Builders of folding bikes and small tourers keep asking us how to get a wide gear range without a front changer. I'd like us to offer a three-speed rear hub that also carries an ordinary 8- or 9-speed cassette. No brake in it. The middle gear should match a plain hub, with roughly even steps and at least 1.6 to 1 from lowest to highest. There must be no neutral between gears, a broken cable must still leave a working gear, and pedalling or rolling backward mustn't lock anything.

It goes into 135 mm dropouts with our usual 13/32 in x 26 tpi axle nuts and tab washers for 8 mm flats, so leave at least 20 mm of axle outside each locknut. Rims have 28 holes and the spokes suit a 67 mm hole circle. The cassette needs the standard nine-spline seat, 34.9 mm long and 34.5 mm over the splines, with a 30.5 mm x 24 tpi lockring. Its middle belongs 45 mm from the hub's middle, give or take 2. We'll keep our present shifter: a 3.2 mm rod with an M2 end, pulled out of the axle's right end, with stops at 0, 4 and 11 mm. Keep the pull under 25 N with the pedals unloaded.

Count on 60 Nm at the cassette in hard riding, 100 Nm when someone stands up, and 900 N on the wheel. It'll be out in rain and road dirt all year. Keep it under 1.25 kg. We'd sell about 20,000 a year, as a mid-priced product. We're a gear and small steel parts shop. Our drills go no deeper than about 15 times their diameter, and hubs are put together by hand, so I want one bearing adjustment at the end, not a box of shims.

---

**What the three gears ask of the train**

A planetary train gives three gears if drive can enter the planet cage or the ring and leave by the other, with direct drive between. The sun stands still. The ratio is 1 + sun/ring, so 18 teeth on the sun and 54 on the ring give 0.75, 1 and 1.33, a spread of 1.78 with equal steps.

First gear loads the train hardest. The cassette puts 60 Nm into the ring, the cage delivers 80 Nm, and the axle holds back the remaining 20 Nm through its flats and tab washers. Standing peaks raise these to 100, 133 and 33 Nm.

**Where the gears can go**

The space under the sprockets is tempting, but the cassette's spline floors are only 32 mm across. A 54-tooth ring with a 27 mm pitch circle might fit there, but its sun would have a 9 mm pitch circle, smaller than the axle. The train therefore goes in the shell, at module 0.8.

Four planets of 18 teeth sit on a 14.4 mm radius. Each mesh carries 60 Nm / 21.6 mm / 4 = 690 N. On 11 mm of face this gives about 255 MPa at the tooth root (690 / (11 x 0.8 x 0.31)), or 425 MPa at 100 Nm. Whether case-hardened 16MnCr5 lasts at that isn't shown: uneven sharing, the root's notch, reversed bending and flank pressure are still to be worked out.

**An axle that is also the sun**

A separate sun would have 0.74 mm of metal between its 12.4 mm root circle and the 10.92 mm journal, too little for a key. The teeth are therefore cut on the axle, and the journal lies below their roots so that the hob can run out.

The shift rod must reach a cross slot that ends 85 mm from the right end. A 5 mm drill would need 17 diameters. A 6 mm drill would reach, but leave only 1 mm of wall under the 8 mm flats. I drill 5 mm for 70 mm, 14 diameters, and mill a 4 mm round-bottomed channel from there to the slot.

**Changing gear without a neutral**

The rod only pulls, so a spring must return the clutch to the left. There its dogs drop among the planet pins, which stand 2.5 mm proud of the cage. That is third gear, and it is where a broken cable leaves the rider.

At 4 mm of pull the dogs are clear. Two driver pawls, which the faster ring has been overrunning, then catch ramps inside the gear ring. Two ring pawls pass the drive to the shell in second and third. Toward 11 mm the clutch's 30 degree cone lifts the tails of the ring pawls and takes their tips about 1 mm clear of the ratchet. The ring then turns the cage, and two low-gear pawls drive the shell from the left.

The shell overruns both output sets in coasting, so the cassette body needs no freewheel. It is one piece with the driver, which saves a joint carrying the full torque.

The spring has 0.9 mm wire, 14 mm outside diameter and four active coils, or 0.74 N/mm. It is 34 mm free and 20.8 mm fitted, so it pushes with 10 N at rest and 18 N at 11 mm.

**Backward without locking**

In third gear the ring runs faster than the driver. Turned backward, the same difference would make the driver pawls bite and lock the train. The clutch splines therefore have 20 degrees of lost motion in the driver. A release plate keyed to the clutch uses it: two bent fingers fold the driver pawls as the driver turns back. Pedalling forward frees them.

**Pawls that push on their seats**

In first gear each low-gear pawl takes 40 Nm at a 15.9 mm lever, or 2.5 kN. Through a thick pin this would leave a thin eye. Instead the 6.2 mm boss bears in a round socket, and a 1.5 mm pin only locates it. The driver pawls work the same way. The ring pawls sit in open side slots with no such socket, so their 3 mm pins carry the drive, 1.6 kN each in second gear. A gear ring bored 34.4 mm throughout, to clear the planet pins at one end and the release plate's fingers at the other, would have only 0.75 mm inside the pin holes. Between the two the bore narrows to 33 mm, half a millimetre clear of the clutch. This rib leaves 1.45 mm on both sides of the pawl slots, where the pins press; only their right ends, which carry little, keep the thinner wall.

**The shell and three rows of balls**

The shell has about 39 cm³ of metal: 106 g in aluminium, but over 300 g in steel, which would put the hub over 1.25 kg. It is 6061-T6, with ratchets and ball tracks in two steel inserts. Both screw in, in the direction that pedalling tightens: the ball ring on M54 x 1, the left cup on a left-hand M48 x 1. A knurled cup, pressed in, would have to hold 80 Nm in first gear, and 133 Nm at peaks, by its grip alone.

The shell runs on the left cone and on the driver, and the driver runs on the right cone. All three rows close up from the left cone, so that is the one adjustment. The right cone is simply backed off half a turn before it is locked.

The right flange stands just inside the ball ring's rim and the sprockets. The flanges measure 56.6 mm over their outer faces.

**Making 20,000 a year**

This volume pays for dies. Driver, ball ring, left cup, gear ring and cones are cold formed in 16MnCr5, so their teeth and ratchets open to an end; they are case hardened, and the ball tracks are ground. Cage, clutch, key and pawls are sintered, with few levels and no undercuts as pressed. Axle and planets are headed and hobbed, nuts are cold formed and tapped, and springs are wound. The shell is turned from thick tube. Washers, plate and dust caps are stamped; dust ring and spring cap are moulded in PA6. Dowels, studs, circlip and caged balls are bought.

**Putting it together**

Cage, driver and gear ring are filled as separate units. The cage goes on the axle and is held by its circlip, then come key, clutch, gear ring, ball ring, driver and dust ring. Lead-in cones fold most of the pawls; the ring pawls are pressed in by hand. Spring, cap, balls, right cone, lockwasher and locknut close the right side. The left cup is screwed home with a toothed plug, which reaches its ratchet through the shell's open right side. The unit then screws into the shell, and the left bearing is fitted and set.

**Check against the brief**

- Gears: met, 0.75, 1 and 1.33, a spread of 1.78.
- No neutral, and a gear after cable failure: met by the layout. The eight ramps alone can leave up to 45 degrees of take-up. That can jolt a standing rider and stays open: it needs more ramps, or your consent.
- Backward motion: to be tested. The fingers fold the pawls only about a third of a millimetre clear. Play in plate, clutch and ring can use that up, so the worst case must be calculated, and the fingers set deeper if it touches.
- Frame: met, 135 mm over the locknuts and 22 mm of axle outside each.
- Spokes and cassette: met, 28 holes on 67 mm and a 34.9 mm seat with its middle at 44.0 mm.
- Shifter: the stops suit the clutch. The spring takes 18 N of the 25 N; the total pull is to be tested. First gear needs more pull under load.
- 60 Nm, and 100 Nm peaks: to be tested. Margins at 100 Nm are thin: the gear ring has 1.35 mm outside its pawl pins and 1.45 mm inside them, and the left cup about 1.8 mm between its ratchet and its thread. Stress and fatigue in these walls and in the gear teeth must be calculated first, and the walls thickened or the teeth widened if they fall short. A slip or a break there can throw a standing rider, so the hub must hold 100 Nm at the cassette in each gear before any is sold.
- 900 N on the wheel: to be tested. The driver has one ball row on the axle and cocks under load, by an estimated 0.24 mm at its nose in 0.3 mm of room. The axle's fatigue life at the right cone is also unproved; it needs a sum with wheel load, chain pull and the thread's notch before release.
- Weather: to be tested. Grease-filled gaps of 0.3 to 0.4 mm stop splashes, not a pressure washer. The 5 mm bore round the rod still needs a seal, and all blackened steel that shows outside, ball ring and left cup included, a rustproof finish.
- Mass: about 1.1 kg by estimate, under 1.25 kg; to be weighed.
- One bearing adjustment: met. Drill depth: met, 14 diameters.
- Cost: not costed; dies and parts must be priced to show that it suits a mid-priced hub.

Two compromises remain. Flange centres are 53.2 mm apart and lie 19.7 and 33.5 mm from the middle, so the left spokes run at roughly 60% of the right side's tension. The right locknut shows only 2.3 mm of hexagon beyond the cassette body, so it needs a thin spanner, and the cassette off, since the smallest sprocket and the lockring stand out past the body.

design.py (build123d, millimetres) builds the pieces and their assembly, and ends with product, the parts list, where each made piece names the folder of its shop programs. Its other words: bodies: what moves as one, the first standing still; joins: how the copies of a body hold; joints: a tree, each at 0 in the pose drawn; stops: copies that meet at the end of a range; couples: gears, screws, belts and cables; followers: pushed along until they touch; springs: their two ends; order: each copy with the way it comes from, and how far; show: about six seconds of the product at work; stands: false if it is held, hung or bolted down; mounted: what a wall, door or bench holds; planet: wheels on a carrier; part_of: the larger machine; carries: the load of its use; yearly: how many are made in a year; spec: the ratings, loads, sizes and flows of such a product. Part 1 of 2:

FILE: design.py
"""Three-speed bicycle rear hub with a cassette body, resting in third gear.

Round pieces lie along their own z, which points to the cassette side; the wheel
runs clockwise seen from there. Profiles are (radius, z) or (radius, z, fillet).
"""
from math import acos, asin, cos, degrees, pi, radians, sin, sqrt, tan

from build123d import *


# Axle: 13/32 in x 26 tpi, for 135 mm rear dropouts
OVER_LOCKNUTS, AXLE_L, AXLE_D, AXLE_PITCH = 135, 179, 10.32, 25.4 / 26
AXLE_FLATS, FLAT_L, FLAT_RUNOUT, ROD_BORE, ROD_MOUTH = 8, 38, 4, 5, 6.5  # the flats take the usual 8 mm tab washers
BORE_D, JOURNAL_D, JOURNAL_Z, NECK_L, END_CHAMFER = 11, 10.92, (-38.8, 35), 1.5, 0.8
ROD_BORE_L, CHANNEL_W = 70, 4  # from the bore's end a round-bottomed channel guides a 1/8 in shift rod to the key slot
CLIP_D, CLIP_T, CLIP_OUT, CLIP_GROOVE = 9, 1.1, 18.5, 1.15  # DIN 6799
KEY_W, KEY_L, KEY_THREAD, KEY_SINK, KEY_PLAY, SLOT_W, SLOT_R = 4, 18, 2, 3.2, 0.3, 4.2, 2
STROKE, SECOND_GEAR, END_PLAY = 12, 4, 0.05

# Gear train, all of case-hardened steel
MODULE, PRESSURE_ANGLE, BACKLASH, TOOTH_FILLET = 0.8, 20, 0.05, 0.3
SUN_TEETH, PLANET_TEETH, PLANETS = 18, 18, 4
RING_TEETH = SUN_TEETH + 2 * PLANET_TEETH
RATIO = 1 + SUN_TEETH / RING_TEETH
RATED_TORQUE = 60  # Nm at the cassette; a standing rider's peaks reach 100
ORBIT_R = MODULE * (SUN_TEETH + PLANET_TEETH) / 2
SUN_W, PLANET_W, PLANET_BORE = 12, 11, 5.05
PLANET_PIN_D, PLANET_PIN_L, PIN_PROUD, PIN_PRESS = 5, 22, 2.5, 0.01

# Pawls, their pins and springs
PAWL_L, DRIVER_PAWL_L, PAWL_W, PAWL_TIP, PAWL_BOSS, PAWL_ANGLE, PAWL_SWING, TIP_RAKE = 9.5, 10.5, 4, 1.8, 6.2, -76, 17, 4
TAIL_L, TAIL_W, TAIL_ANGLE, TAIL_BEVEL, BEVEL_FLAT, TOE_L, TOE_ANGLE, TOE_PLAY = 7, 2.4, 214, 1, 0.2, 4, 260, 0.1
RING_PIN_D, RING_PIN_HOLE, RING_PIN_L, RING_PAWL_SWING = 3, 3.1, 22, 21
PIN_ROOM = 0.8  # under each pawl pin and stud, so that the longest of its standard doesn't stand proud
PAWL_PIN_D, PAWL_HOLE, LOW_PIN_L, DRIVER_PIN_L = 1.5, 1.6, 12, 10  # these only locate pawl and spring, and leave the boss a thick wall
SOCKET_R, SEATED_HOLE = PAWL_BOSS / 2 + 0.05, 1.7  # a boss bears in its socket before it loads its pin
POCKET_W, POCKET_CUTTER_D = 5.6, 32
WIRE_D, COIL_R, COIL_WALL, COIL_H, HOOK_L, HOOK_R = 0.35, 1.15, 0.4, 1.4, 2.5, 0.5
SEAT_LEG, SEAT_LEG_AT, PAWL_LEG, PAWL_LEG_AT = 6, 161.7, 6, -15.5
RING_COIL_R, RING_PAWL_LEG_AT = 1.9, -21.5
RING_LEG, RING_LEG_AT = 10, 176  # the gear ring's springs reach past its ramps to the floor of their slots
RATCHET_TEETH, RAMPS = 18, 8

# Planet cage, z from its right face
CAGE_X, CAGE_R, CAGE_L, CAGE_PLATE, SUN_ROOM_R = -13.5, 19.5, 22, 3, 8.3
WINDOW_W, WINDOW_H = 16.6, PLANET_W + 0.4
SUN_ROOM_L = CAGE_PLATE + WINDOW_H + 0.5
LOW_PIVOT_R, LOW_PAWL_AT = 16.4, 46  # the pawl pins stand in the middle of the pillars between the windows
PIN_BOSS_D, PIN_BOSS_FILLET = 2 * PLANET_PIN_D, 1  # the pawl sockets leave this round the planet pins
THRUST_D, THRUST_BORE, THRUST_T = 38, 11.2, 0.8
SUN_X = CAGE_X - SUN_ROOM_L + 0.4
THRUST_X = CAGE_X - CAGE_L - END_PLAY - THRUST_T
CLIP_X = THRUST_X - CLIP_GROOVE

# Gear ring, z from the shoulder that faces the cage; half a turn back on the right cone sets its end float
RING_X, RING_R, RING_TEETH_L, RING_WEB, RING_ADDENDUM, TEETH_END = CAGE_X + 2 * END_PLAY, 25.3, 14.5, 3.5, 0.85, -2
SLEEVE_R, SLEEVE_BORE_R, SLEEVE_L, RAMP_LEAD = 22.4, 17.2, 28.5, 2
PIN_RIB_R, PIN_RIB_Z = 16.5, (3.5, 21.5)  # backs the ring pawl pins, between the planet pins and the release plate's fingers
RING_PIVOT_R, RING_POCKET_Z, RING_POCKET_LEAN, RING_POCKET_PLUNGE = 19.5, 13.2, 10, 4

# Clutch, z from its left face
CLUTCH_R, CLUTCH_RIM, CONE_ANGLE, CLUTCH_DISC, CLUTCH_L = 16, 4.4, 30, 8.7, 30
CLUTCH_CONE_R = CLUTCH_R - (CLUTCH_DISC - CLUTCH_RIM) * tan(radians(CONE_ANGLE))
KEY_ROOM_R, KEY_ROOM_L = 9.4, KEY_W + KEY_PLAY
DOG_H, DOG_GAP, DOG_BACKLASH = 2.7, PLANET_PIN_D + 0.1, 5
SHAFT_R, SHAFT_TIP_R, SHAFT_SPLINE_W, SHAFT_SPLINES_AT = 7.8, 9.8, 3.2, (56, 134)  # two pairs, clear of the driver's pawl sockets
SPLINE_PLAY, FLANK_PLAY = 0.3, 0.1  # room for the driver to cock on its balls under load
LOST_MOTION = 20  # the driver turns back this far on the clutch, which works the release plate
SPRING_D, SPRING_WIRE, SPRING_FREE_L = 14, 0.9, 34
SPRING_CAP_R, SPRING_CAP_L, SPRING_CAP_WALL = 8.8, 4, 1.2

# Release plate, z from its left face; its studs are grooved pins, ISO 8746
PLATE_R, PLATE_T, PLATE_BEND, PLATE_PLAY = 15.4, 0.8, 0.4, 0.1
FINGER_R, FINGER_W, FINGER_L, FINGER_AT = 16, 4, 4.5, -4
STUD_D, STUD_L, STUD_HEAD_D, STUD_HEAD_H, STUD_AT, STUD_SLOT = 2, 8, 3.7, 1.3, 85, 2.6

# Cup-and-cone bearings: ball diameter, pitch radius, balls
SMALL_BALL, SMALL_R, SMALL_BALLS = 6.35, 10.2, 8
LARGE_BALL, LARGE_R, LARGE_BALLS = 4, 19, 22
TRACK_PLAY, TRACK_OPEN = 0.05, 0.15
SMALL_GAP, LARGE_GAP = SMALL_BALL / 2 + TRACK_PLAY, LARGE_BALL / 2 + TRACK_PLAY
SMALL_TRACK, LARGE_TRACK = SMALL_BALL / 2 + TRACK_OPEN, LARGE_BALL / 2 + TRACK_OPEN
LARGE_X = 19.6

# Nuts, cones and dust caps
LEFT_NUT_D, LEFT_NUT_COLLAR, LEFT_NUT_NECK, LEFT_NUT_FLATS, LEFT_NUT_L = 21, 1.8, 17, 15, 5
RIGHT_NUT_D, RIGHT_NUT_COLLAR, RIGHT_NUT_HEX, RIGHT_NUT_L = 18.5, 3.8, 15, 11
SERRATIONS, SERRATION_R, SERRATION_W, SERRATION_H = 40, (5.6, 8), 0.3, 0.3  # flat crests
HEX, SPACER_L, CONE_HEX_L = 17, 4.5, 5
CONE_R, CONE_BALL_Z, CONE_L = 10.5, 14.5, 17
WASHER_D, WASHER_T, WASHER_PLAY = 18, 1, 0.2
CAP_R, CAP_L, CAP_T, CAP_BEND = 14.3, 6.5, 0.5, 1
CAP_BORE_R, CAP_COLLAR, CAP_ROOM_R = CONE_R - 0.04, 5, 14.7
LEFT_CONE_X = -OVER_LOCKNUTS / 2 + LEFT_NUT_L + SPACER_L
RIGHT_CONE_X = OVER_LOCKNUTS / 2 - RIGHT_NUT_L - WASHER_T

# Shell, z from the middle between the locknuts
FLANGE_R, FLANGE_T, RIGHT_FACE, OVER_FLANGES = 37.5, 3.4, 21.4, 56.6
LEFT_FACE = RIGHT_FACE - OVER_FLANGES
BARREL_R, BARREL_END_R, BAND_L, ROOT_FILLET, RIM_FILLET = 28.8, 29.2, 20, 2, 1
SPOKES, SPOKE_CIRCLE, SPOKE_HOLE, SPOKE_SINK = 14, 67, 2.8, 3.8
BOSS_X, BOSS_R, SEAT_R, SEAT_L, SHELL_BORE_R = -38, 28, 24, 9, 26.4
SHELL_THREAD, SHELL_PITCH, SHELL_THREAD_L = 54, 1, 15

# Left cup, z from the shell's boss
CUP_FLANGE_R, CUP_FLANGE_T, CUP_L, CUP_NOSE_R, CUP_NOSE_L = 26, 2, 9.5, 16, 9.5
CUP_BORE_R, CUP_RATCHET_R, CUP_LEAD_R, CUP_LEAD_L = 10, 19.8, 22.3, 1.4
CUP_PITCH, CUP_NECK_R, CUP_NECK_L = 1, SEAT_R - 0.7, 1.5  # the thread on the seat is left-hand, so that first gear tightens it
CUP_FLOOR = LEFT_CONE_X + CONE_BALL_Z + SMALL_GAP - BOSS_X

# Ball ring, z from the shell's right face
BALL_RING_R, BALL_RING_T, MOUTH_R, NOTCH_W, NOTCH_R, NOTCH_AT = 29, 3, 21.5, 4.5, 26.5, 55
BALL_RING_L, BALL_RING_THREAD_L, PILOT_R, WEB_Z, WEB_R = 23, 13, 26.3, -5.9, 19.3
RATCHET_R, RATCHET_LEAD, TRACK_FUNNEL, MOUTH_Z = 22.85, 1.6, 15, 0.4
DUST_RING_R, DUST_RING_L, DUST_RING_WALL = 19.6, 2.2, 1
BARB, BARB_L, BARB_GROOVE_R, BARB_GROOVE_W = 0.3, 0.9, MOUTH_R + 0.4, 1.1
GATE_SINK = 0.5  # below the barb's crest

# Driver, z from the foot of the cassette body: 8/9-speed spline, lockring thread 30.5 mm x 24 tpi
DRIVER_X = RIGHT_FACE + BALL_RING_T
BODY_R, SPLINE_R, SEAT_LENGTH, SPLINE_RELIEF = 16, 17.25, 34.9, 1.9
SPLINES, GROOVE_W, GROOVE_AT = 9, 6.2, 17
KEY_GROOVE_W, KEY_GROOVE_AT = 8.5, 13  # the wide groove beside the narrow spline keys the sprockets
FOOT_R, STOP_R, STOP_L = 19.3, 19, 2.1
BODY_L = STOP_L + SEAT_LENGTH
LOCKRING_D, LOCKRING_PITCH, LOCKRING_L = 30.5, 25.4 / 24, 8
NOSE_R, NOSE_Z = 15.7, CAGE_X + CLUTCH_DISC + STROKE + 2.5 - DRIVER_X
DRIVER_PIVOT_R, DRIVER_PAWL_AT, DRIVER_BORE_R, DRIVER_WEB = 12.5, 6, 10, 3
SPLINE_FLOOR = CAGE_X + CLUTCH_L + STROKE - DRIVER_X  # stops the clutch in first gear
PLATE_X = DRIVER_X + NOSE_Z - PLATE_PLAY - PLATE_T
STUD_DEPTH = STUD_L - PLATE_T - 2 * PLATE_PLAY + PIN_ROOM  # the press stops at a set height over the nose, which leaves the plate free
DRIVER_FLOOR = RIGHT_CONE_X - CONE_BALL_Z - SMALL_GAP - DRIVER_X

SPRING_X = CAGE_X + CLUTCH_L
SPRING_L = RIGHT_CONE_X - CONE_L - SPRING_CAP_WALL - SPRING_X


def polar(r, angle):
    return r * cos(radians(angle)), r * sin(radians(angle))


def outline(corners):
    """A face through the corners; a third number rounds that corner."""
    with BuildSketch() as sketch:
        with BuildLine():
            Polyline(*[corner[:2] for corner in corners], close=True)
        make_face()
        for x, y, radius in (corner for corner in corners if len(corner) == 3):
            fillet(sketch.vertices().sort_by_distance((x, y, 0))[0], radius)
    return sketch.sketch


def turned(profile):
    with BuildPart() as part:
        with BuildSketch(Plane.XZ):
            add(outline(profile))
        revolve(axis=Axis.Z)
    return part.part


def gear(teeth, addendum=1, dedendum=1.25, backlash=BACKLASH, root_fillet=TOOTH_FILLET):
    """Involute teeth, one of them on +x."""
    pitch = MODULE * teeth / 2
    base, root, tip = pitch * cos(radians(PRESSURE_ANGLE)), pitch - dedendum * MODULE, pitch + addendum * MODULE

    def involute(r):
        angle = acos(min(1, base / r))
        return tan(angle) - angle

    def flank(r):
        return polar(r, degrees((pi * MODULE / 2 - backlash) / (2 * pitch) + involute(pitch) - involute(r)))

    foot, start = flank(root - 0.2), flank(max(base, root))
    with BuildSketch() as tooth:
        with BuildLine():
            Polyline((foot[0], 0), foot, start)
            ThreePointArc(start, flank(pitch), flank(tip))
            RadiusArc(flank(tip), (tip, 0), tip)
            mirror(about=Plane.XZ)
        make_face()
    with BuildSketch() as wheel:
        Circle(root)
        with PolarLocations(0, teeth):
            add(tooth.sketch)
        if root_fillet:
            fillet(wheel.vertices().filter_by(lambda corner: Vector(corner).length < root + 0.01), root_fillet)
    return wheel.sketch


def pawl_arm(length, end_play=0, back_play=0, corner=0.4):
    """The tapered arm of a pawl, along +x from its pivot; the raked tip draws it into the teeth under load."""
    x, y = polar(PAWL_BOSS / 2, 90 - degrees(asin((PAWL_BOSS - PAWL_TIP) / 2 / length)))
    end, face = length + end_play, PAWL_TIP + 10 * end_play
    return outline([(x, y + back_play), (x, -y), (end - face * tan(radians(TIP_RAKE)), PAWL_TIP / 2 - face, corner), (end, PAWL_TIP / 2 + back_play, corner)])


def ratchet(pivot_r, teeth, length=PAWL_L, at=0):
    """A notch for each place of a pawl that turns at pivot_r."""
    notch = pawl_arm(length, 0.1, 0.06, 0.3)
    with BuildSketch() as sketch:
        with PolarLocations(pivot_r, teeth, at):
            add(notch, rotation=PAWL_ANGLE)
    return sketch.sketch


def pawl_sockets(pivot_r, at, toe=False):
    """Two pockets in an end face: a round seat takes each pawl's thrust, and the spring's straight leg stands on the flat floor."""
    with BuildSketch() as pocket:
        with Locations((-SOCKET_R, SOCKET_R)):
            RectangleRounded(CAGE_R, CAGE_R, SOCKET_R, align=(Align.MIN, Align.MAX))
        for swing in (0, PAWL_SWING / 2, PAWL_SWING) if toe else ():
            SlotCenterPoint(polar(TOE_L / 2, PAWL_ANGLE + TOE_ANGLE - swing), (0, 0), TAIL_W + 2 * TOE_PLAY)
    with BuildSketch() as sketch:
        with PolarLocations(pivot_r, 2, at):
            add(pocket.sketch)
    return sketch.sketch


def clutch_spline(play=0, side_play=0, turns=(0,)):
    """The clutch's shaft, or the room that it sweeps as it turns."""
    with BuildSketch() as sketch:
        Circle(SHAFT_TIP_R + play)
        with BuildSketch(mode=Mode.INTERSECT):
            Circle(SHAFT_R + play)
            for angle in (at - turn for at in SHAFT_SPLINES_AT for turn in turns):
                with PolarLocations(SHAFT_R, 2, angle):
                    Rectangle(SHAFT_R, SHAFT_SPLINE_W + 2 * side_play)
    return sketch.sketch


def outside_hexagon(flats, z0, z1):
    """What is cut from a round to leave a hexagon."""
    with BuildPart() as part:
        with BuildSketch(Plane.XY.offset(z0)):
            Circle(flats)
            RegularPolygon(flats / 2, 6, major_radius=False, mode=Mode.SUBTRACT)
        extrude(amount=z1 - z0)
    return part.part


def serrations(outer=SERRATION_R[1]):
    """Narrow radial ribs, which bite into the dropout."""
    with BuildSketch() as sketch:
        with PolarLocations(SERRATION_R[0], SERRATIONS):
            Rectangle(outer - SERRATION_R[0], SERRATION_W, align=(Align.MIN, Align.CENTER))
    return sketch.sketch


BARREL_MIDDLE = (LEFT_FACE + RIGHT_FACE) / 2
SHELL_OUTSIDE = [
    (BALL_RING_R, RIGHT_FACE), (FLANGE_R, RIGHT_FACE, RIM_FILLET), (FLANGE_R, RIGHT_FACE - FLANGE_T, RIM_FILLET),
    (BARREL_END_R, RIGHT_FACE - FLANGE_T, ROOT_FILLET), (BARREL_R, BARREL_MIDDLE + BAND_L / 2),
    (BARREL_R, BARREL_MIDDLE - BAND_L / 2), (BARREL_END_R, LEFT_FACE + FLANGE_T, ROOT_FILLET),
    (FLANGE_R, LEFT_FACE + FLANGE_T, RIM_FILLET), (FLANGE_R, LEFT_FACE, RIM_FILLET),
    (BARREL_END_R, LEFT_FACE, RIM_FILLET), (BOSS_R, BOSS_X, RIM_FILLET)]
SHELL_INSIDE = [
    (SEAT_R, BOSS_X), (SEAT_R, BOSS_X + SEAT_L), (SHELL_BORE_R, BOSS_X + SEAT_L + 0.3),
    (SHELL_BORE_R, RIGHT_FACE - SHELL_THREAD_L), (SHELL_THREAD / 2, RIGHT_FACE - SHELL_THREAD_L), (SHELL_THREAD / 2, RIGHT_FACE)]
SPOKE_FLANGES = [(RIGHT_FACE, 0), (LEFT_FACE + FLANGE_T, 180 / SPOKES)]


def make_shell():
    with BuildPart() as part:
        add(turned(SHELL_OUTSIDE + SHELL_INSIDE))
        for face, stagger in SPOKE_FLANGES:
            for plane, turn in ((Plane.XY.offset(face), stagger), (Plane.XY.offset(face - FLANGE_T).rotated((180, 0, 0)), -stagger)):
                with Locations(plane), PolarLocations(SPOKE_CIRCLE / 2, SPOKES, turn):
                    CounterSinkHole(SPOKE_HOLE / 2, SPOKE_SINK / 2, FLANGE_T, 90)
    return part.part


SUN_R = MODULE * (SUN_TEETH + 2) / 2
NECK_R = (AXLE_D - 0.65 * AXLE_PITCH) / 2  # the blank that the thread is rolled on


def axle_end(way, journal):
    return [(JOURNAL_D / 2, journal), (NECK_R, journal + 0.6 * way), (NECK_R, journal + NECK_L * way), (AXLE_D / 2, journal + NECK_L * way),
            (AXLE_D / 2, (AXLE_L / 2 - END_CHAMFER) * way), (AXLE_D / 2 - END_CHAMFER, AXLE_L / 2 * way), (0, AXLE_L / 2 * way)]


SLOT_Z = (CAGE_X - SLOT_R, CAGE_X + KEY_ROOM_L + STROKE + SLOT_R)
CHANNEL_Z = (SLOT_Z[1] - CHANNEL_W, AXLE_L / 2 - ROD_BORE_L)


def make_axle():
    with BuildPart() as part:
        add(turned(axle_end(-1, JOURNAL_Z[0])[::-1] + axle_end(1, JOURNAL_Z[1])))
        with BuildSketch(Plane.XY.offset(SUN_X)):
            add(gear(SUN_TEETH))
        extrude(amount=SUN_W)
        with BuildSketch(Plane.XY.offset(CLIP_X)):
            Circle(JOURNAL_D)
            Circle(CLIP_D / 2, mode=Mode.SUBTRACT)
        extrude(amount=CLIP_GROOVE, mode=Mode.SUBTRACT)
        with BuildSketch(Plane.XZ):
            with GridLocations(AXLE_FLATS + AXLE_D, AXLE_L, 2, 2):
                RectangleRounded(AXLE_D, 2 * FLAT_L, FLAT_RUNOUT)
            with Locations((0, sum(SLOT_Z) / 2)):
                RectangleRounded(SLOT_W, SLOT_Z[1] - SLOT_Z[0], SLOT_R)
        extrude(amount=AXLE_D, both=True, mode=Mode.SUBTRACT)
        with Locations((0, 0, AXLE_L / 2)):
            CounterSinkHole(ROD_BORE / 2, ROD_MOUTH / 2, ROD_BORE_L, 90)
        with BuildSketch(Plane.XZ):
            SlotCenterPoint((0, sum(CHANNEL_Z) / 2), (0, CHANNEL_Z[1]), CHANNEL_W)
        extrude(amount=-AXLE_D, mode=Mode.SUBTRACT)
        with BuildSketch(Plane.XY.offset(CHANNEL_Z[0])):
            Circle(CHANNEL_W / 2)
        extrude(amount=CHANNEL_Z[1] - CHANNEL_Z[0], mode=Mode.SUBTRACT)
    return part.part


def make_key():
    with BuildPart() as part:
        Box(KEY_W, KEY_L, KEY_W, align=(Align.CENTER, Align.CENTER, Align.MIN))
        fillet(part.edges().filter_by(Axis.Z), 0.5)
        with Locations((0, 0, KEY_W)):
            CounterSinkHole(KEY_THREAD / 2, KEY_SINK / 2, counter_sink_angle=90)  # M2, for the shift rod
    return part.part


def make_planet():
    with BuildPart() as part:
        with BuildSketch():
            add(gear(PLANET_TEETH))
            Circle(PLANET_BORE / 2, mode=Mode.SUBTRACT)
        extrude(amount=PLANET_W)
    return part.part


def cage_sockets():
    """Beyond the spring's leg each floor steps up over the planet pin's seat."""
    with BuildSketch() as sketch:
        add(pawl_sockets(LOW_PIVOT_R, LOW_PAWL_AT, toe=True))
        with PolarLocations(ORBIT_R, 2):
            SlotCenterPoint(polar(PIN_BOSS_D, LOW_PAWL_AT - 90), (0, 0), PIN_BOSS_D, mode=Mode.SUBTRACT)
        fillet(sketch.vertices(Select.LAST).filter_by(lambda corner: Vector(corner).length < CAGE_R), PIN_BOSS_FILLET)
    return sketch.sketch


def cage_blank():
    with BuildPart() as part:
        Cylinder(CAGE_R, CAGE_L, align=(Align.CENTER, Align.CENTER, Align.MAX))
        CounterBoreHole(BORE_D / 2, SUN_ROOM_R, SUN_ROOM_L)
        with BuildSketch(Plane.XY.offset(-CAGE_L)):
            add(cage_sockets())
        extrude(amount=POCKET_W, mode=Mode.SUBTRACT)
    return part.part


def make_cage():
    with BuildPart() as part:
        add(cage_blank())
        with Locations((0, 0, -CAGE_PLATE - WINDOW_H / 2)), PolarLocations(0, PLANETS // 2, angular_range=180):
            Box(3 * CAGE_R, WINDOW_W, WINDOW_H, mode=Mode.SUBTRACT)
        with PolarLocations(ORBIT_R, PLANETS):
            Hole((PLANET_PIN_D - PIN_PRESS) / 2, PLANET_PIN_L - PIN_PROUD)  # the floors set how far the pins stand proud
        with Locations(Pos(Z=-CAGE_L) * Rot(X=180)), PolarLocations(LOW_PIVOT_R, 2, -LOW_PAWL_AT):
            Hole(PAWL_HOLE / 2, LOW_PIN_L + PIN_ROOM)
    return part.part

def make_thrust_washer():
    """Bears on the circlip, and keeps the low-gear pawls and their pins in the cage."""
    with BuildPart() as part:
        with BuildSketch():
            Circle(THRUST_D / 2)
            Circle(THRUST_BORE / 2, mode=Mode.SUBTRACT)
        extrude(amount=THRUST_T)
    return part.part


def spring_leg(coil_r, at, length, z=COIL_H - COIL_WALL / 2):
    """Root and tip of a leg that leaves the coil at this angle."""
    root = Vector(*polar(coil_r, at), z)
    return root, root + Vector(*polar(length, at + 90))


def hooked_leg(coil_r, at):
    """Root, knee and tip of the leg that hooks under the pawl."""
    root, knee = spring_leg(coil_r, at, -PAWL_LEG, COIL_WALL / 2)
    return root, knee, knee - (0, 0, HOOK_L)


SEAT_ROOT, SEAT_TIP = spring_leg(COIL_R, SEAT_LEG_AT, SEAT_LEG)
RING_LEG_ROOT, RING_LEG_TIP = spring_leg(RING_COIL_R, RING_LEG_AT, RING_LEG)

HOOK, RING_HOOK = hooked_leg(COIL_R, PAWL_LEG_AT), hooked_leg(RING_COIL_R, RING_PAWL_LEG_AT)

RING_TIP_R = MODULE * (RING_TEETH / 2 - RING_ADDENDUM)
RING_OUTSIDE = [(RING_TIP_R, 0), (RING_TIP_R, -RING_TEETH_L), (RING_R, -RING_TEETH_L, 0.5), (RING_R, RING_WEB, 0.5),
                (SLEEVE_R, RING_WEB, 1), (SLEEVE_R, SLEEVE_L, 0.3)]
RING_MOUTH = [(SLEEVE_BORE_R + RAMP_LEAD, SLEEVE_L), (SLEEVE_BORE_R, SLEEVE_L - RAMP_LEAD)]  # folds the driver pawls as they enter
PIN_RIB = [(SLEEVE_BORE_R, PIN_RIB_Z[1]), (PIN_RIB_R, PIN_RIB_Z[1]), (PIN_RIB_R, PIN_RIB_Z[0] + 0.7), (SLEEVE_BORE_R, PIN_RIB_Z[0])]
RING_POCKET_FLOOR = (RING_LEG_TIP + (RING_PIVOT_R, 0)).rotate(Axis.Z, -RING_POCKET_LEAN).X - WIRE_D / 2  # under the spring's long leg


def ring_teeth():
    return Rot(Z=180 / RING_TEETH) * gear(RING_TEETH, 1.25, RING_ADDENDUM, -BACKLASH, root_fillet=0)


def ramps():
    return ratchet(DRIVER_PIVOT_R, RAMPS, DRIVER_PAWL_L, DRIVER_PAWL_AT)


def make_gear_ring():
    with BuildPart() as part:
        add(turned(RING_OUTSIDE + RING_MOUTH + PIN_RIB + [(SLEEVE_BORE_R, 0)]))
        with BuildSketch(Plane.XY.offset(TEETH_END)):
            add(ring_teeth())
        extrude(amount=-RING_TEETH_L, mode=Mode.SUBTRACT)
        with BuildSketch():
            add(ramps())
        extrude(amount=SLEEVE_L, mode=Mode.SUBTRACT)
        with BuildSketch(Plane.XY.offset(RING_POCKET_Z)):
            with PolarLocations(RING_POCKET_FLOOR, 2, RING_POCKET_LEAN):
                Rectangle(RING_R, 2 * RING_R, align=(Align.MIN, Align.CENTER))
                with Locations((POCKET_CUTTER_D / 2 - RING_POCKET_PLUNGE, 0)):
                    Circle(POCKET_CUTTER_D / 2)  # blunts the edges where the slots break into the bore
        extrude(amount=POCKET_W, mode=Mode.SUBTRACT)
        with Locations((0, 0, SLEEVE_L)), PolarLocations(RING_PIVOT_R, 2):
            Hole(RING_PIN_HOLE / 2, RING_PIN_L + PIN_ROOM)  # the ball ring keeps these pins in
    return part.part


def pawl_blade(length, hole, toe=False):
    with BuildPart() as part:
        with BuildSketch():
            Circle(PAWL_BOSS / 2)
            add(pawl_arm(length))
            if toe:
                SlotCenterPoint(polar(TOE_L / 2, TOE_ANGLE), (0, 0), TAIL_W)
            Circle(hole / 2, mode=Mode.SUBTRACT)
        extrude(amount=PAWL_W)
    return part.part


def make_pawl():
    """Out of its ratchet, the toe stops it in its socket, within reach of the left cup's lead-in."""
    return pawl_blade(PAWL_L, SEATED_HOLE, toe=True)


def make_driver_pawl():
    """The release plate's finger runs along its back and folds it."""
    return pawl_blade(DRIVER_PAWL_L, SEATED_HOLE)


def make_ring_pawl():
    """The clutch lifts its bevelled tail in first gear, which draws the tip out of the ratchet."""
    with BuildPart() as part:
        for width, height, taper in ((TAIL_W, PAWL_W - TAIL_BEVEL, 0), (TAIL_W - 2 * BEVEL_FLAT, -TAIL_BEVEL, CONE_ANGLE)):
            with BuildSketch(Plane.XY.offset(TAIL_BEVEL)):
                SlotCenterPoint(polar(TAIL_L / 2, TAIL_ANGLE), (0, 0), width)
            extrude(amount=height, taper=taper)
        Hole(RING_PIN_HOLE / 2)
        add(pawl_blade(PAWL_L, RING_PIN_HOLE))
    return part.part


def hooked_spring(coil_r, seat_root, seat_tip, hook):
    """A coil on the pawl pin: one leg stands on the pocket's floor, the other hooks under the pawl."""
    with BuildPart() as part:
        with BuildSketch():
            Circle(coil_r + COIL_WALL / 2)
            Circle(coil_r - COIL_WALL / 2, mode=Mode.SUBTRACT)
        extrude(amount=COIL_H)
        with BuildLine() as seat_leg:
            Line(seat_root, seat_tip)
        with BuildLine() as pawl_leg:
            FilletPolyline(*hook, radius=HOOK_R)
        for path in (seat_leg.wire(), pawl_leg.wire()):
            with BuildSketch(Plane(path @ 0, z_dir=path % 0)):
                Circle(WIRE_D / 2)
            sweep(path=path)
    return part.part


def make_pawl_spring():
    return hooked_spring(COIL_R, SEAT_ROOT, SEAT_TIP, HOOK)


def make_ring_pawl_spring():
    return hooked_spring(RING_COIL_R, RING_LEG_ROOT, RING_LEG_TIP, RING_HOOK)


def dog_gaps():
    """The round ends of these gaps fit the planet pins, which drive and are driven against upright faces."""
    with BuildSketch() as sketch:
        for k in range(PLANETS):
            SlotArc(CenterArc((0, 0), ORBIT_R, 360 * k / PLANETS, -DOG_BACKLASH, mode=Mode.PRIVATE), DOG_GAP)
    return sketch.sketch


def make_clutch():
    with BuildPart() as part:
        add(turned([(0, 0), (CLUTCH_R, 0), (CLUTCH_R, CLUTCH_RIM), (CLUTCH_CONE_R, CLUTCH_DISC), (0, CLUTCH_DISC)]))
        extrude(dog_gaps(), DOG_H, dir=(0, 0, 1), mode=Mode.SUBTRACT)
        with BuildSketch():
            add(clutch_spline())
        extrude(amount=CLUTCH_L)
        with Locations(Rot(X=180)):
            CounterBoreHole(BORE_D / 2, KEY_ROOM_R, KEY_ROOM_L)
    return part.part


def plate_holes():
    with BuildSketch() as sketch:
        add(clutch_spline(SPLINE_PLAY, FLANK_PLAY))
        for turn in (0, 180):
            SlotArc(CenterArc((0, 0), DRIVER_PIVOT_R, STUD_AT + turn, LOST_MOTION, mode=Mode.PRIVATE), STUD_SLOT)
    return sketch.sketch


def make_release_plate():
    """Keyed on the clutch. When the driver turns back against the clutch in third gear, the fingers fold its pawls, so the train can't lock."""
    outer = FINGER_R + PLATE_T
    with BuildPart() as part:
        with BuildSketch(Plane.XZ.rotated((0, 0, DRIVER_PAWL_AT + FINGER_AT))):
            add(outline([(0, 0), (outer, 0, PLATE_BEND + PLATE_T), (outer, FINGER_L), (FINGER_R, FINGER_L), (FINGER_R, PLATE_T, PLATE_BEND), (0, PLATE_T)]))
            mirror(about=Plane.YZ)
        extrude(amount=FINGER_W / 2, both=True)
        Cylinder(PLATE_R, PLATE_T, align=(Align.CENTER, Align.CENTER, Align.MIN))
        extrude(plate_holes(), PLATE_T, dir=(0, 0, 1), mode=Mode.SUBTRACT)
    return part.part


def make_clutch_spring():
    with BuildPart() as part:
        with BuildSketch():
            Circle(SPRING_D / 2)
            Circle(SPRING_D / 2 - SPRING_WIRE, mode=Mode.SUBTRACT)
        extrude(amount=SPRING_L)
    return part.part


def make_spring_cap():
    inside = SPRING_CAP_R - SPRING_CAP_WALL
    return turned([(AXLE_D / 2 + 0.15, 0), (SPRING_CAP_R - 0.1, 0, 1.5), (SPRING_CAP_R, SPRING_CAP_L), (inside + 0.05, SPRING_CAP_L),
                   (inside, SPRING_CAP_WALL, 0.4), (AXLE_D / 2 + 0.15, SPRING_CAP_WALL)])


LARGE_Z = LARGE_X - DRIVER_X
DRIVER_OUTSIDE = [
    (NOSE_R - 0.5, NOSE_Z), (NOSE_R, NOSE_Z + 0.5), (NOSE_R, LARGE_Z - 2.5), (LARGE_R - LARGE_GAP, LARGE_Z - 1),
    (LARGE_R - LARGE_GAP, LARGE_Z + LARGE_GAP, LARGE_TRACK), (FOOT_R, LARGE_Z + LARGE_GAP), (FOOT_R, 0),
    (STOP_R, 0), (STOP_R, STOP_L - 0.6), (STOP_R - 0.6, STOP_L), (SPLINE_R, STOP_L), (SPLINE_R, BODY_L - SPLINE_RELIEF),
    (BODY_R, BODY_L - SPLINE_RELIEF), (BODY_R, BODY_L - 0.2), (BODY_R - 0.2, BODY_L)]
DRIVER_CUP = [
    (CAP_ROOM_R, DRIVER_FLOOR + 5), (SMALL_R + SMALL_GAP, DRIVER_FLOOR + 4), (SMALL_R + SMALL_GAP, DRIVER_FLOOR, SMALL_TRACK),
    (DRIVER_BORE_R, DRIVER_FLOOR), (DRIVER_BORE_R, SPLINE_FLOOR + DRIVER_WEB)]
GROOVES = [(KEY_GROOVE_AT, KEY_GROOVE_W)] + [(GROOVE_AT + 360 * k / SPLINES, GROOVE_W) for k in range(1, SPLINES)]


def cassette_grooves():
    """Straight flanks, and floors that are round about the axis."""
    with BuildSketch() as sketch:
        for angle, width in GROOVES:
            with PolarLocations(FOOT_R, 1, angle):
                Rectangle(BODY_R, width)
        Circle(BODY_R, mode=Mode.SUBTRACT)
    return sketch.sketch


def driver_spline():
    return clutch_spline(SPLINE_PLAY, FLANK_PLAY, (0, LOST_MOTION / 2, LOST_MOTION))


def make_driver():
    mouth = [(LOCKRING_D / 2, BODY_L), (LOCKRING_D / 2, BODY_L - LOCKRING_L), (CAP_ROOM_R, BODY_L - LOCKRING_L)]
    bore = [(SHAFT_R + SPLINE_PLAY, SPLINE_FLOOR + DRIVER_WEB), (SHAFT_R + SPLINE_PLAY, NOSE_Z)]
    with BuildPart() as part:
        add(turned(DRIVER_OUTSIDE + mouth + DRIVER_CUP + bore))
        extrude(cassette_grooves(), BODY_L, dir=(0, 0, 1), mode=Mode.SUBTRACT)
        with BuildSketch(Plane.XY.offset(NOSE_Z)):
            add(driver_spline())
        extrude(amount=SPLINE_FLOOR - NOSE_Z, mode=Mode.SUBTRACT)
        with BuildSketch(Plane.XY.offset(NOSE_Z)):
            add(pawl_sockets(DRIVER_PIVOT_R, DRIVER_PAWL_AT))
        extrude(amount=POCKET_W, mode=Mode.SUBTRACT)
        with Locations(Pos(Z=NOSE_Z) * Rot(X=180)):
            with PolarLocations(DRIVER_PIVOT_R, 2, -DRIVER_PAWL_AT):
                Hole(PAWL_HOLE / 2, DRIVER_PIN_L + PIN_ROOM)
            with PolarLocations(DRIVER_PIVOT_R, 2, -STUD_AT):
                Hole(STUD_D / 2, STUD_DEPTH)
    return part.part


BALL_RING_OUTSIDE = [
    (PILOT_R - 0.4, -BALL_RING_L), (PILOT_R, 0.4 - BALL_RING_L), (PILOT_R, -BALL_RING_THREAD_L - 0.8),
    (SHELL_THREAD / 2, -BALL_RING_THREAD_L), (SHELL_THREAD / 2, -2), (PILOT_R, -2), (PILOT_R, 0),
    (BALL_RING_R, 0), (BALL_RING_R, BALL_RING_T, 0.5)]
BALL_RING_MOUTH = [(MOUTH_R, BALL_RING_T), (MOUTH_R, MOUTH_Z + BARB_GROOVE_W), (BARB_GROOVE_R, MOUTH_Z + BARB_GROOVE_W), (BARB_GROOVE_R, MOUTH_Z)]
TRACK_CORNER = LARGE_X - RIGHT_FACE - LARGE_GAP + LARGE_TRACK * (1 - tan(radians(45 - TRACK_FUNNEL / 2)))
BALL_RING_TRACK = [  # ends in a funnel, wide enough for the open driver pawls
    (LARGE_R + LARGE_GAP, MOUTH_Z), (LARGE_R + LARGE_GAP, TRACK_CORNER, LARGE_TRACK),
    (WEB_R, TRACK_CORNER - (LARGE_R + LARGE_GAP - WEB_R) * tan(radians(TRACK_FUNNEL)))]
BALL_RING_BORE = [(RATCHET_R, WEB_Z), (RATCHET_R, RATCHET_LEAD - BALL_RING_L), (RATCHET_R + 1.4 * RATCHET_LEAD, -BALL_RING_L)]  # leads the ring pawls in


def make_ball_ring():
    with BuildPart() as part:
        add(turned(BALL_RING_OUTSIDE + BALL_RING_MOUTH + BALL_RING_TRACK + [(WEB_R, WEB_Z)] + BALL_RING_BORE))
        with BuildSketch(Plane.XY.offset(WEB_Z)):
            add(ratchet(RING_PIVOT_R, RATCHET_TEETH))
        extrude(amount=-BALL_RING_L, mode=Mode.SUBTRACT)
        with BuildSketch():
            with PolarLocations(NOTCH_R + NOTCH_W, 2, NOTCH_AT):
                SlotOverall(2 * NOTCH_W, NOTCH_W)
        extrude(amount=BALL_RING_T, mode=Mode.SUBTRACT)
    return part.part


def make_dust_ring():
    """Its barb snaps into the groove in the ball ring's mouth; a flat across the barb leaves room for the gate's vestige."""
    inside, crest = MOUTH_R - DUST_RING_WALL, MOUTH_R + BARB
    with BuildPart() as part:
        add(turned([(MOUTH_R - 0.1, 0), (crest, BARB_L - 0.2), (crest, BARB_L), (MOUTH_R, BARB_L), (MOUTH_R, DUST_RING_L),
                    (inside, DUST_RING_L), (inside, DUST_RING_WALL, 0.4), (DUST_RING_R, DUST_RING_WALL), (DUST_RING_R, 0)]))
        with Locations((crest - GATE_SINK, 0)):
            Box(GATE_SINK, crest, BARB_L, align=(Align.MIN, Align.CENTER, Align.MIN), mode=Mode.SUBTRACT)
    return part.part


CUP_OUTSIDE = [
    (CUP_NECK_R, CUP_L), (SEAT_R, CUP_L - 0.7), (SEAT_R, CUP_NECK_L), (CUP_NECK_R, CUP_NECK_L), (CUP_NECK_R, 0), (CUP_FLANGE_R, 0), (CUP_FLANGE_R, -CUP_FLANGE_T, 0.5),
    (CUP_RATCHET_R, -CUP_FLANGE_T - 1, 2), (CUP_NOSE_R, -CUP_NOSE_L)]
CUP_TRACK = [
    (CAP_ROOM_R, -CUP_NOSE_L), (CAP_ROOM_R, 1.5 - CUP_NOSE_L), (SMALL_R + SMALL_GAP, 2.5 - CUP_NOSE_L),
    (SMALL_R + SMALL_GAP, CUP_FLOOR, SMALL_TRACK), (CUP_BORE_R, CUP_FLOOR), (CUP_BORE_R, 0)]
CUP_MOUTH = [(CUP_RATCHET_R, 0), (CUP_RATCHET_R, CUP_L - CUP_LEAD_L), (CUP_LEAD_R, CUP_L)]  # folds the pawls as they enter


def make_left_cup():
    with BuildPart() as part:
        add(turned(CUP_OUTSIDE + CUP_TRACK + CUP_MOUTH))
        with BuildSketch():
            add(ratchet(LOW_PIVOT_R, RATCHET_TEETH))
        extrude(amount=CUP_L, mode=Mode.SUBTRACT)
    return part.part


HEX_R = HEX / sqrt(3) + 0.1
CONE_OUTSIDE = [(HEX / 2 - 0.2, 0), (HEX_R, 0.9), (HEX_R, CONE_HEX_L), (CONE_R - 0.3, CONE_HEX_L), (CONE_R, CONE_HEX_L + 0.5)]
CONE_TRACK = [(CONE_R, CONE_BALL_Z - SMALL_GAP), (SMALL_R - SMALL_GAP, CONE_BALL_Z - SMALL_GAP, SMALL_TRACK), (SMALL_R - SMALL_GAP, CONE_L)]


def threaded_ring(outside):
    return turned([(AXLE_D / 2, outside[0][1]), *outside, (AXLE_D / 2, outside[-1][1])])


def make_cone():
    with BuildPart() as part:
        add(threaded_ring(CONE_OUTSIDE + CONE_TRACK))
        add(outside_hexagon(HEX, 0, CONE_HEX_L), mode=Mode.SUBTRACT)
    return part.part


def make_dust_cap():
    return turned([(CAP_BORE_R, CAP_COLLAR), (CAP_BORE_R, 0, CAP_BEND + CAP_T), (CAP_R, 0, CAP_BEND + CAP_T), (CAP_R, CAP_L),
                   (CAP_R - CAP_T, CAP_L), (CAP_R - CAP_T, CAP_T, CAP_BEND), (CAP_BORE_R + CAP_T, CAP_T, CAP_BEND), (CAP_BORE_R + CAP_T, CAP_COLLAR)])


SPACER_OUTSIDE = [(HEX / 2 - 0.2, 0), (HEX_R, 0.9), (HEX_R, SPACER_L - 0.9), (HEX / 2 - 0.2, SPACER_L)]
LEFT_NUT_OUTSIDE = [
    (LEFT_NUT_D / 2, SERRATION_H, 0.5), (LEFT_NUT_D / 2, LEFT_NUT_COLLAR, 0.3), (LEFT_NUT_NECK / 2, LEFT_NUT_COLLAR), (LEFT_NUT_NECK / 2, LEFT_NUT_L, 0.5)]
RIGHT_HEX_R = RIGHT_NUT_HEX / sqrt(3) + 0.1
RIGHT_NUT_OUTSIDE = [
    (RIGHT_NUT_D / 2, SERRATION_H, 0.8), (RIGHT_NUT_D / 2, RIGHT_NUT_COLLAR, 0.3), (RIGHT_HEX_R, RIGHT_NUT_COLLAR),
    (RIGHT_HEX_R, RIGHT_NUT_L - 0.8), (RIGHT_NUT_HEX / 2 - 0.2, RIGHT_NUT_L)]


def make_spacer_nut():
    with BuildPart() as part:
        add(threaded_ring(SPACER_OUTSIDE))
        add(outside_hexagon(HEX, 0, SPACER_L), mode=Mode.SUBTRACT)
    return part.part

def make_left_locknut():
    with BuildPart() as part:
        add(threaded_ring(LEFT_NUT_OUTSIDE))
        with BuildSketch(Plane.XY.offset(LEFT_NUT_COLLAR)):
            with GridLocations(2 * LEFT_NUT_FLATS, 0, 2, 1):
                Rectangle(LEFT_NUT_FLATS, LEFT_NUT_D)
        extrude(amount=LEFT_NUT_L, mode=Mode.SUBTRACT)
        extrude(serrations(), SERRATION_H)
    return part.part


def make_right_locknut():
    with BuildPart() as part:
        add(threaded_ring(RIGHT_NUT_OUTSIDE))
        add(outside_hexagon(RIGHT_NUT_HEX, RIGHT_NUT_COLLAR, RIGHT_NUT_L), mode=Mode.SUBTRACT)
        extrude(serrations(), SERRATION_H)
    return part.part


def double_d(diameter, flats):
    with BuildSketch() as sketch:
        Circle(diameter / 2)
        Rectangle(flats, 2 * diameter, mode=Mode.INTERSECT)
    return sketch.sketch

def make_lockwasher():
    """Keyed on the axle's flats, so that the locknut doesn't drag the cone round."""
    with BuildPart() as part:
        with BuildSketch():
            Circle(WASHER_D / 2)
            add(double_d(AXLE_D + WASHER_PLAY, AXLE_FLATS + WASHER_PLAY), mode=Mode.SUBTRACT)
        extrude(amount=WASHER_T)
    return part.part


def make_retainer(ball, pitch_r, balls):
    """Bought: balls in a pressed cage, which is drawn as a plain ring"""
    with BuildPart() as part:
        Torus(pitch_r, ball / 7)
        with PolarLocations(pitch_r, balls):
            Sphere(ball / 2)
    return part.part


def make_dowel(diameter, length):
    with BuildPart() as part:
        Cylinder(diameter / 2, length, align=(Align.CENTER, Align.CENTER, Align.MIN))
        chamfer(part.edges().filter_by(GeomType.CIRCLE), diameter / 15)
    return part.part


def make_stud():
    """Bought: its raised grooves, which grip in a drilled hole, are drawn plain"""
    return turned([(0, -STUD_HEAD_H), (STUD_HEAD_D / 2, -STUD_HEAD_H, 1), (STUD_HEAD_D / 2, 0), (STUD_D / 2, 0), (STUD_D / 2, STUD_L), (0, STUD_L)])


def make_circlip():
    with BuildPart() as part:
        with BuildSketch():
            Circle(CLIP_OUT / 2)
            Circle(CLIP_D / 2, mode=Mode.SUBTRACT)
            Rectangle(CLIP_OUT, 0.85 * CLIP_D, align=(Align.MIN, Align.CENTER), mode=Mode.SUBTRACT)
        extrude(amount=CLIP_T)
    return part.part


AXLE_AT, SHELL_AT = -12, 17.5
LEFT_CONE_AT, SPACER_AT, LEFT_NUT_AT, RIGHT_NUT_AT = 39, 17, 95, 35
HUB = Location(Plane((0, 0, FLANGE_R), x_dir=(0, 1, 0), z_dir=(1, 0, 0)))


def on_axle(x, angle=AXLE_AT, flipped=False):
    return HUB * Pos(Z=x) * Rot(Z=angle) * Rot(X=180 * flipped)


def around(x, radius, count, start=0):
    return [on_axle(x, AXLE_AT + start + 360 * k / count) * Pos(radius, 0) for k in range(count)]


PLANET_PLACES = around(CAGE_X - CAGE_PLATE - (WINDOW_H + PLANET_W) / 2, ORBIT_R, PLANETS)
LOW_PIVOTS = around(CAGE_X - CAGE_L + END_PLAY, LOW_PIVOT_R, 2, LOW_PAWL_AT)
DRIVER_PIVOTS = around(DRIVER_X + NOSE_Z + END_PLAY, DRIVER_PIVOT_R, 2, DRIVER_PAWL_AT)
RING_PIVOTS = around(RING_X + RING_POCKET_Z + END_PLAY, RING_PIVOT_R, 2)
PIVOTS = LOW_PIVOTS + DRIVER_PIVOTS + RING_PIVOTS
SPRING_PLACES = [pivot * Pos(Z=PAWL_W + 2 * END_PLAY) for pivot in PIVOTS]

if __name__ == "__main__":
    pawl, driver_pawl, ring_pawl = make_pawl(), make_driver_pawl(), make_ring_pawl()
    pawl_spring, ring_pawl_spring = make_pawl_spring(), make_ring_pawl_spring()
    cone, dust_cap, small_retainer = make_cone(), make_dust_cap(), make_retainer(SMALL_BALL, SMALL_R, SMALL_BALLS)
    planet, planet_pin, stud = make_planet(), make_dowel(PLANET_PIN_D, PLANET_PIN_L), make_stud()
    low_pin, driver_pin, ring_pin = make_dowel(PAWL_PIN_D, LOW_PIN_L), make_dowel(PAWL_PIN_D, DRIVER_PIN_L), make_dowel(RING_PIN_D, RING_PIN_L)
    assembly = Compound(children=[
        on_axle(0) * make_axle(),  # Axle-1
        on_axle(0, SHELL_AT) * make_shell(),  # Shell-1
        on_axle(BOSS_X, AXLE_AT + LOW_PAWL_AT) * make_left_cup(),  # Left cup-1
        on_axle(RIGHT_FACE) * make_ball_ring(),  # Ball ring-1
        on_axle(RIGHT_FACE + MOUTH_Z) * make_dust_ring(),  # Dust ring-1
        on_axle(DRIVER_X) * make_driver(),  # Driver-1
        on_axle(PLATE_X) * make_release_plate(),  # Release plate-1
        *[place * stud for place in around(PLATE_X - PLATE_PLAY, DRIVER_PIVOT_R, 2, STUD_AT)],  # Plate stud
        on_axle(CAGE_X) * make_cage(),  # Planet cage-1
        on_axle(THRUST_X) * make_thrust_washer(),  # Thrust washer-1
        on_axle(CLIP_X + CLIP_GROOVE - CLIP_T) * make_circlip(),  # Circlip-1
        *[place * Rot(Z=(180 + 360 * k / PLANETS * SUN_TEETH) / PLANET_TEETH) * planet for k, place in enumerate(PLANET_PLACES)],  # Planet
        *[place * planet_pin for place in around(CAGE_X + PIN_PROUD - PLANET_PIN_L, ORBIT_R, PLANETS)],  # Planet pin
        on_axle(RING_X) * make_gear_ring(),  # Gear ring-1
        *[pivot * Rot(Z=PAWL_ANGLE) * pawl for pivot in LOW_PIVOTS],  # Pawl
        *[pivot * Rot(Z=PAWL_ANGLE) * driver_pawl for pivot in DRIVER_PIVOTS],  # Driver pawl
        *[pivot * Rot(Z=PAWL_ANGLE) * ring_pawl for pivot in RING_PIVOTS],  # Ring pawl
        *[place * pawl_spring for place in SPRING_PLACES[:4]],  # Pawl spring
        *[place * ring_pawl_spring for place in SPRING_PLACES[4:]],  # Ring pawl spring
        *[pivot * low_pin for pivot in LOW_PIVOTS],  # Pawl pin
        *[pivot * driver_pin for pivot in DRIVER_PIVOTS],  # Driver pawl pin
        *[place * ring_pin for place in around(RING_X + SLEEVE_L - RING_PIN_L, RING_PIVOT_R, 2)],  # Ring pawl pin
        on_axle(CAGE_X + KEY_PLAY) * make_key(),  # Axle key-1
        on_axle(CAGE_X) * make_clutch(),  # Clutch-1
        on_axle(SPRING_X) * make_clutch_spring(),  # Clutch spring-1
        on_axle(RIGHT_CONE_X - CONE_L, flipped=True) * make_spring_cap(),  # Spring cap-1
        on_axle(LEFT_CONE_X + CONE_BALL_Z) * small_retainer,  # Small ball retainer-1
        on_axle(RIGHT_CONE_X - CONE_BALL_Z) * small_retainer,  # Small ball retainer-2
        on_axle(LARGE_X) * make_retainer(LARGE_BALL, LARGE_R, LARGE_BALLS),  # Large ball retainer-1
        on_axle(LEFT_CONE_X, LEFT_CONE_AT) * cone,  # Cone-1
        on_axle(RIGHT_CONE_X, flipped=True) * cone,  # Cone-2
        on_axle(LEFT_CONE_X + CONE_HEX_L) * dust_cap,  # Dust cap-1
        on_axle(RIGHT_CONE_X - CONE_HEX_L, flipped=True) * dust_cap,  # Dust cap-2
        on_axle(RIGHT_CONE_X) * make_lockwasher(),  # Lockwasher-1
        on_axle(LEFT_CONE_X - SPACER_L, SPACER_AT) * make_spacer_nut(),  # Spacer nut-1
        on_axle(-OVER_LOCKNUTS / 2, LEFT_NUT_AT) * make_left_locknut(),  # Left locknut-1
        on_axle(OVER_LOCKNUTS / 2, RIGHT_NUT_AT, flipped=True) * make_right_locknut(),  # Right locknut-1
    ])

CASE_STEEL, NUT_STEEL = "case-hardening steel 16MnCr5", "cold-heading steel C10C"
SINTERED = "sintered steel"  # a hardenable nickel-molybdenum powder
FORWARD, RIGHT, LEFT = [-1, 0, 0], [1, 0, 0], [-1, 0, 0]
PAWLS = [f"{kind}-{k}" for kind in ("Pawl", "Driver pawl", "Ring pawl") for k in (1, 2)]
PAWL_PINS = [pawl.replace("-", " pin-") for pawl in PAWLS]
PAWL_SPRINGS = [f"Pawl spring-{k}" for k in (1, 2, 3, 4)] + ["Ring pawl spring-1", "Ring pawl spring-2"]
SEAT_TIPS = 4 * [SEAT_TIP] + 2 * [RING_LEG_TIP]
HOOK_TIPS = 4 * [HOOK[-1]] + 2 * [RING_HOOK[-1]]
SWINGS = 4 * [PAWL_SWING] + 2 * [RING_PAWL_SWING]
STUDS = ["Plate stud-1", "Plate stud-2"]
PAWL_BODIES = [f"{kind} pawl {k}" for kind in ("low", "driver", "ring") for k in (1, 2)]
CARRIERS = ["cage", "cage", "driver", "driver", "ring", "ring"]
RIDES_ON = 2 * [["Left cup-1"]] + 2 * [["Gear ring-1", "Release plate-1"]] + 2 * [["Ball ring-1", "Clutch-1"]]
FOUR = range(1, PLANETS + 1)


def made(name, material, finish, **more):
    return {name: {"folder": name.lower().replace(" ", "_"), "material": material, "finish": finish, **more}}


def dowel(diameter, length):
    return {"bought": f"hardened dowel pin ISO 8734, {diameter} x {length}", "material": "bearing steel 100Cr6", "finish": "steel"}


def thread(male, d, pitch, z0, z1):
    return {"male": male, "d": d, "pitch": pitch, "from": [0, 0, z0], "to": [0, 0, z1]}


def point(place, local=(0, 0, 0)):
    return list((place * Pos(local)).position)


def hinge(name, on, moves, place, **more):
    return {"name": name, "type": "hinge", "on": on, "moves": moves, "at": point(place), "axis": FORWARD, **more}


def put(copy, way, travel):
    return {"put": [copy], "from": way, "travel": travel}


def seat_pawl(k):
    return [put(copy, LEFT, 20) for copy in (PAWL_PINS[k], PAWL_SPRINGS[k], PAWLS[k])]


def pin_pawl(k):
    outward = list(PIVOTS[k].x_axis.direction)
    return [put(PAWL_SPRINGS[k], outward, 15), put(PAWLS[k], outward, 15), put(PAWL_PINS[k], RIGHT, 25)]


product = {
    "name": "Three-speed rear hub with cassette body",
    "yearly": 20000,
    "part_of": "bicycle",
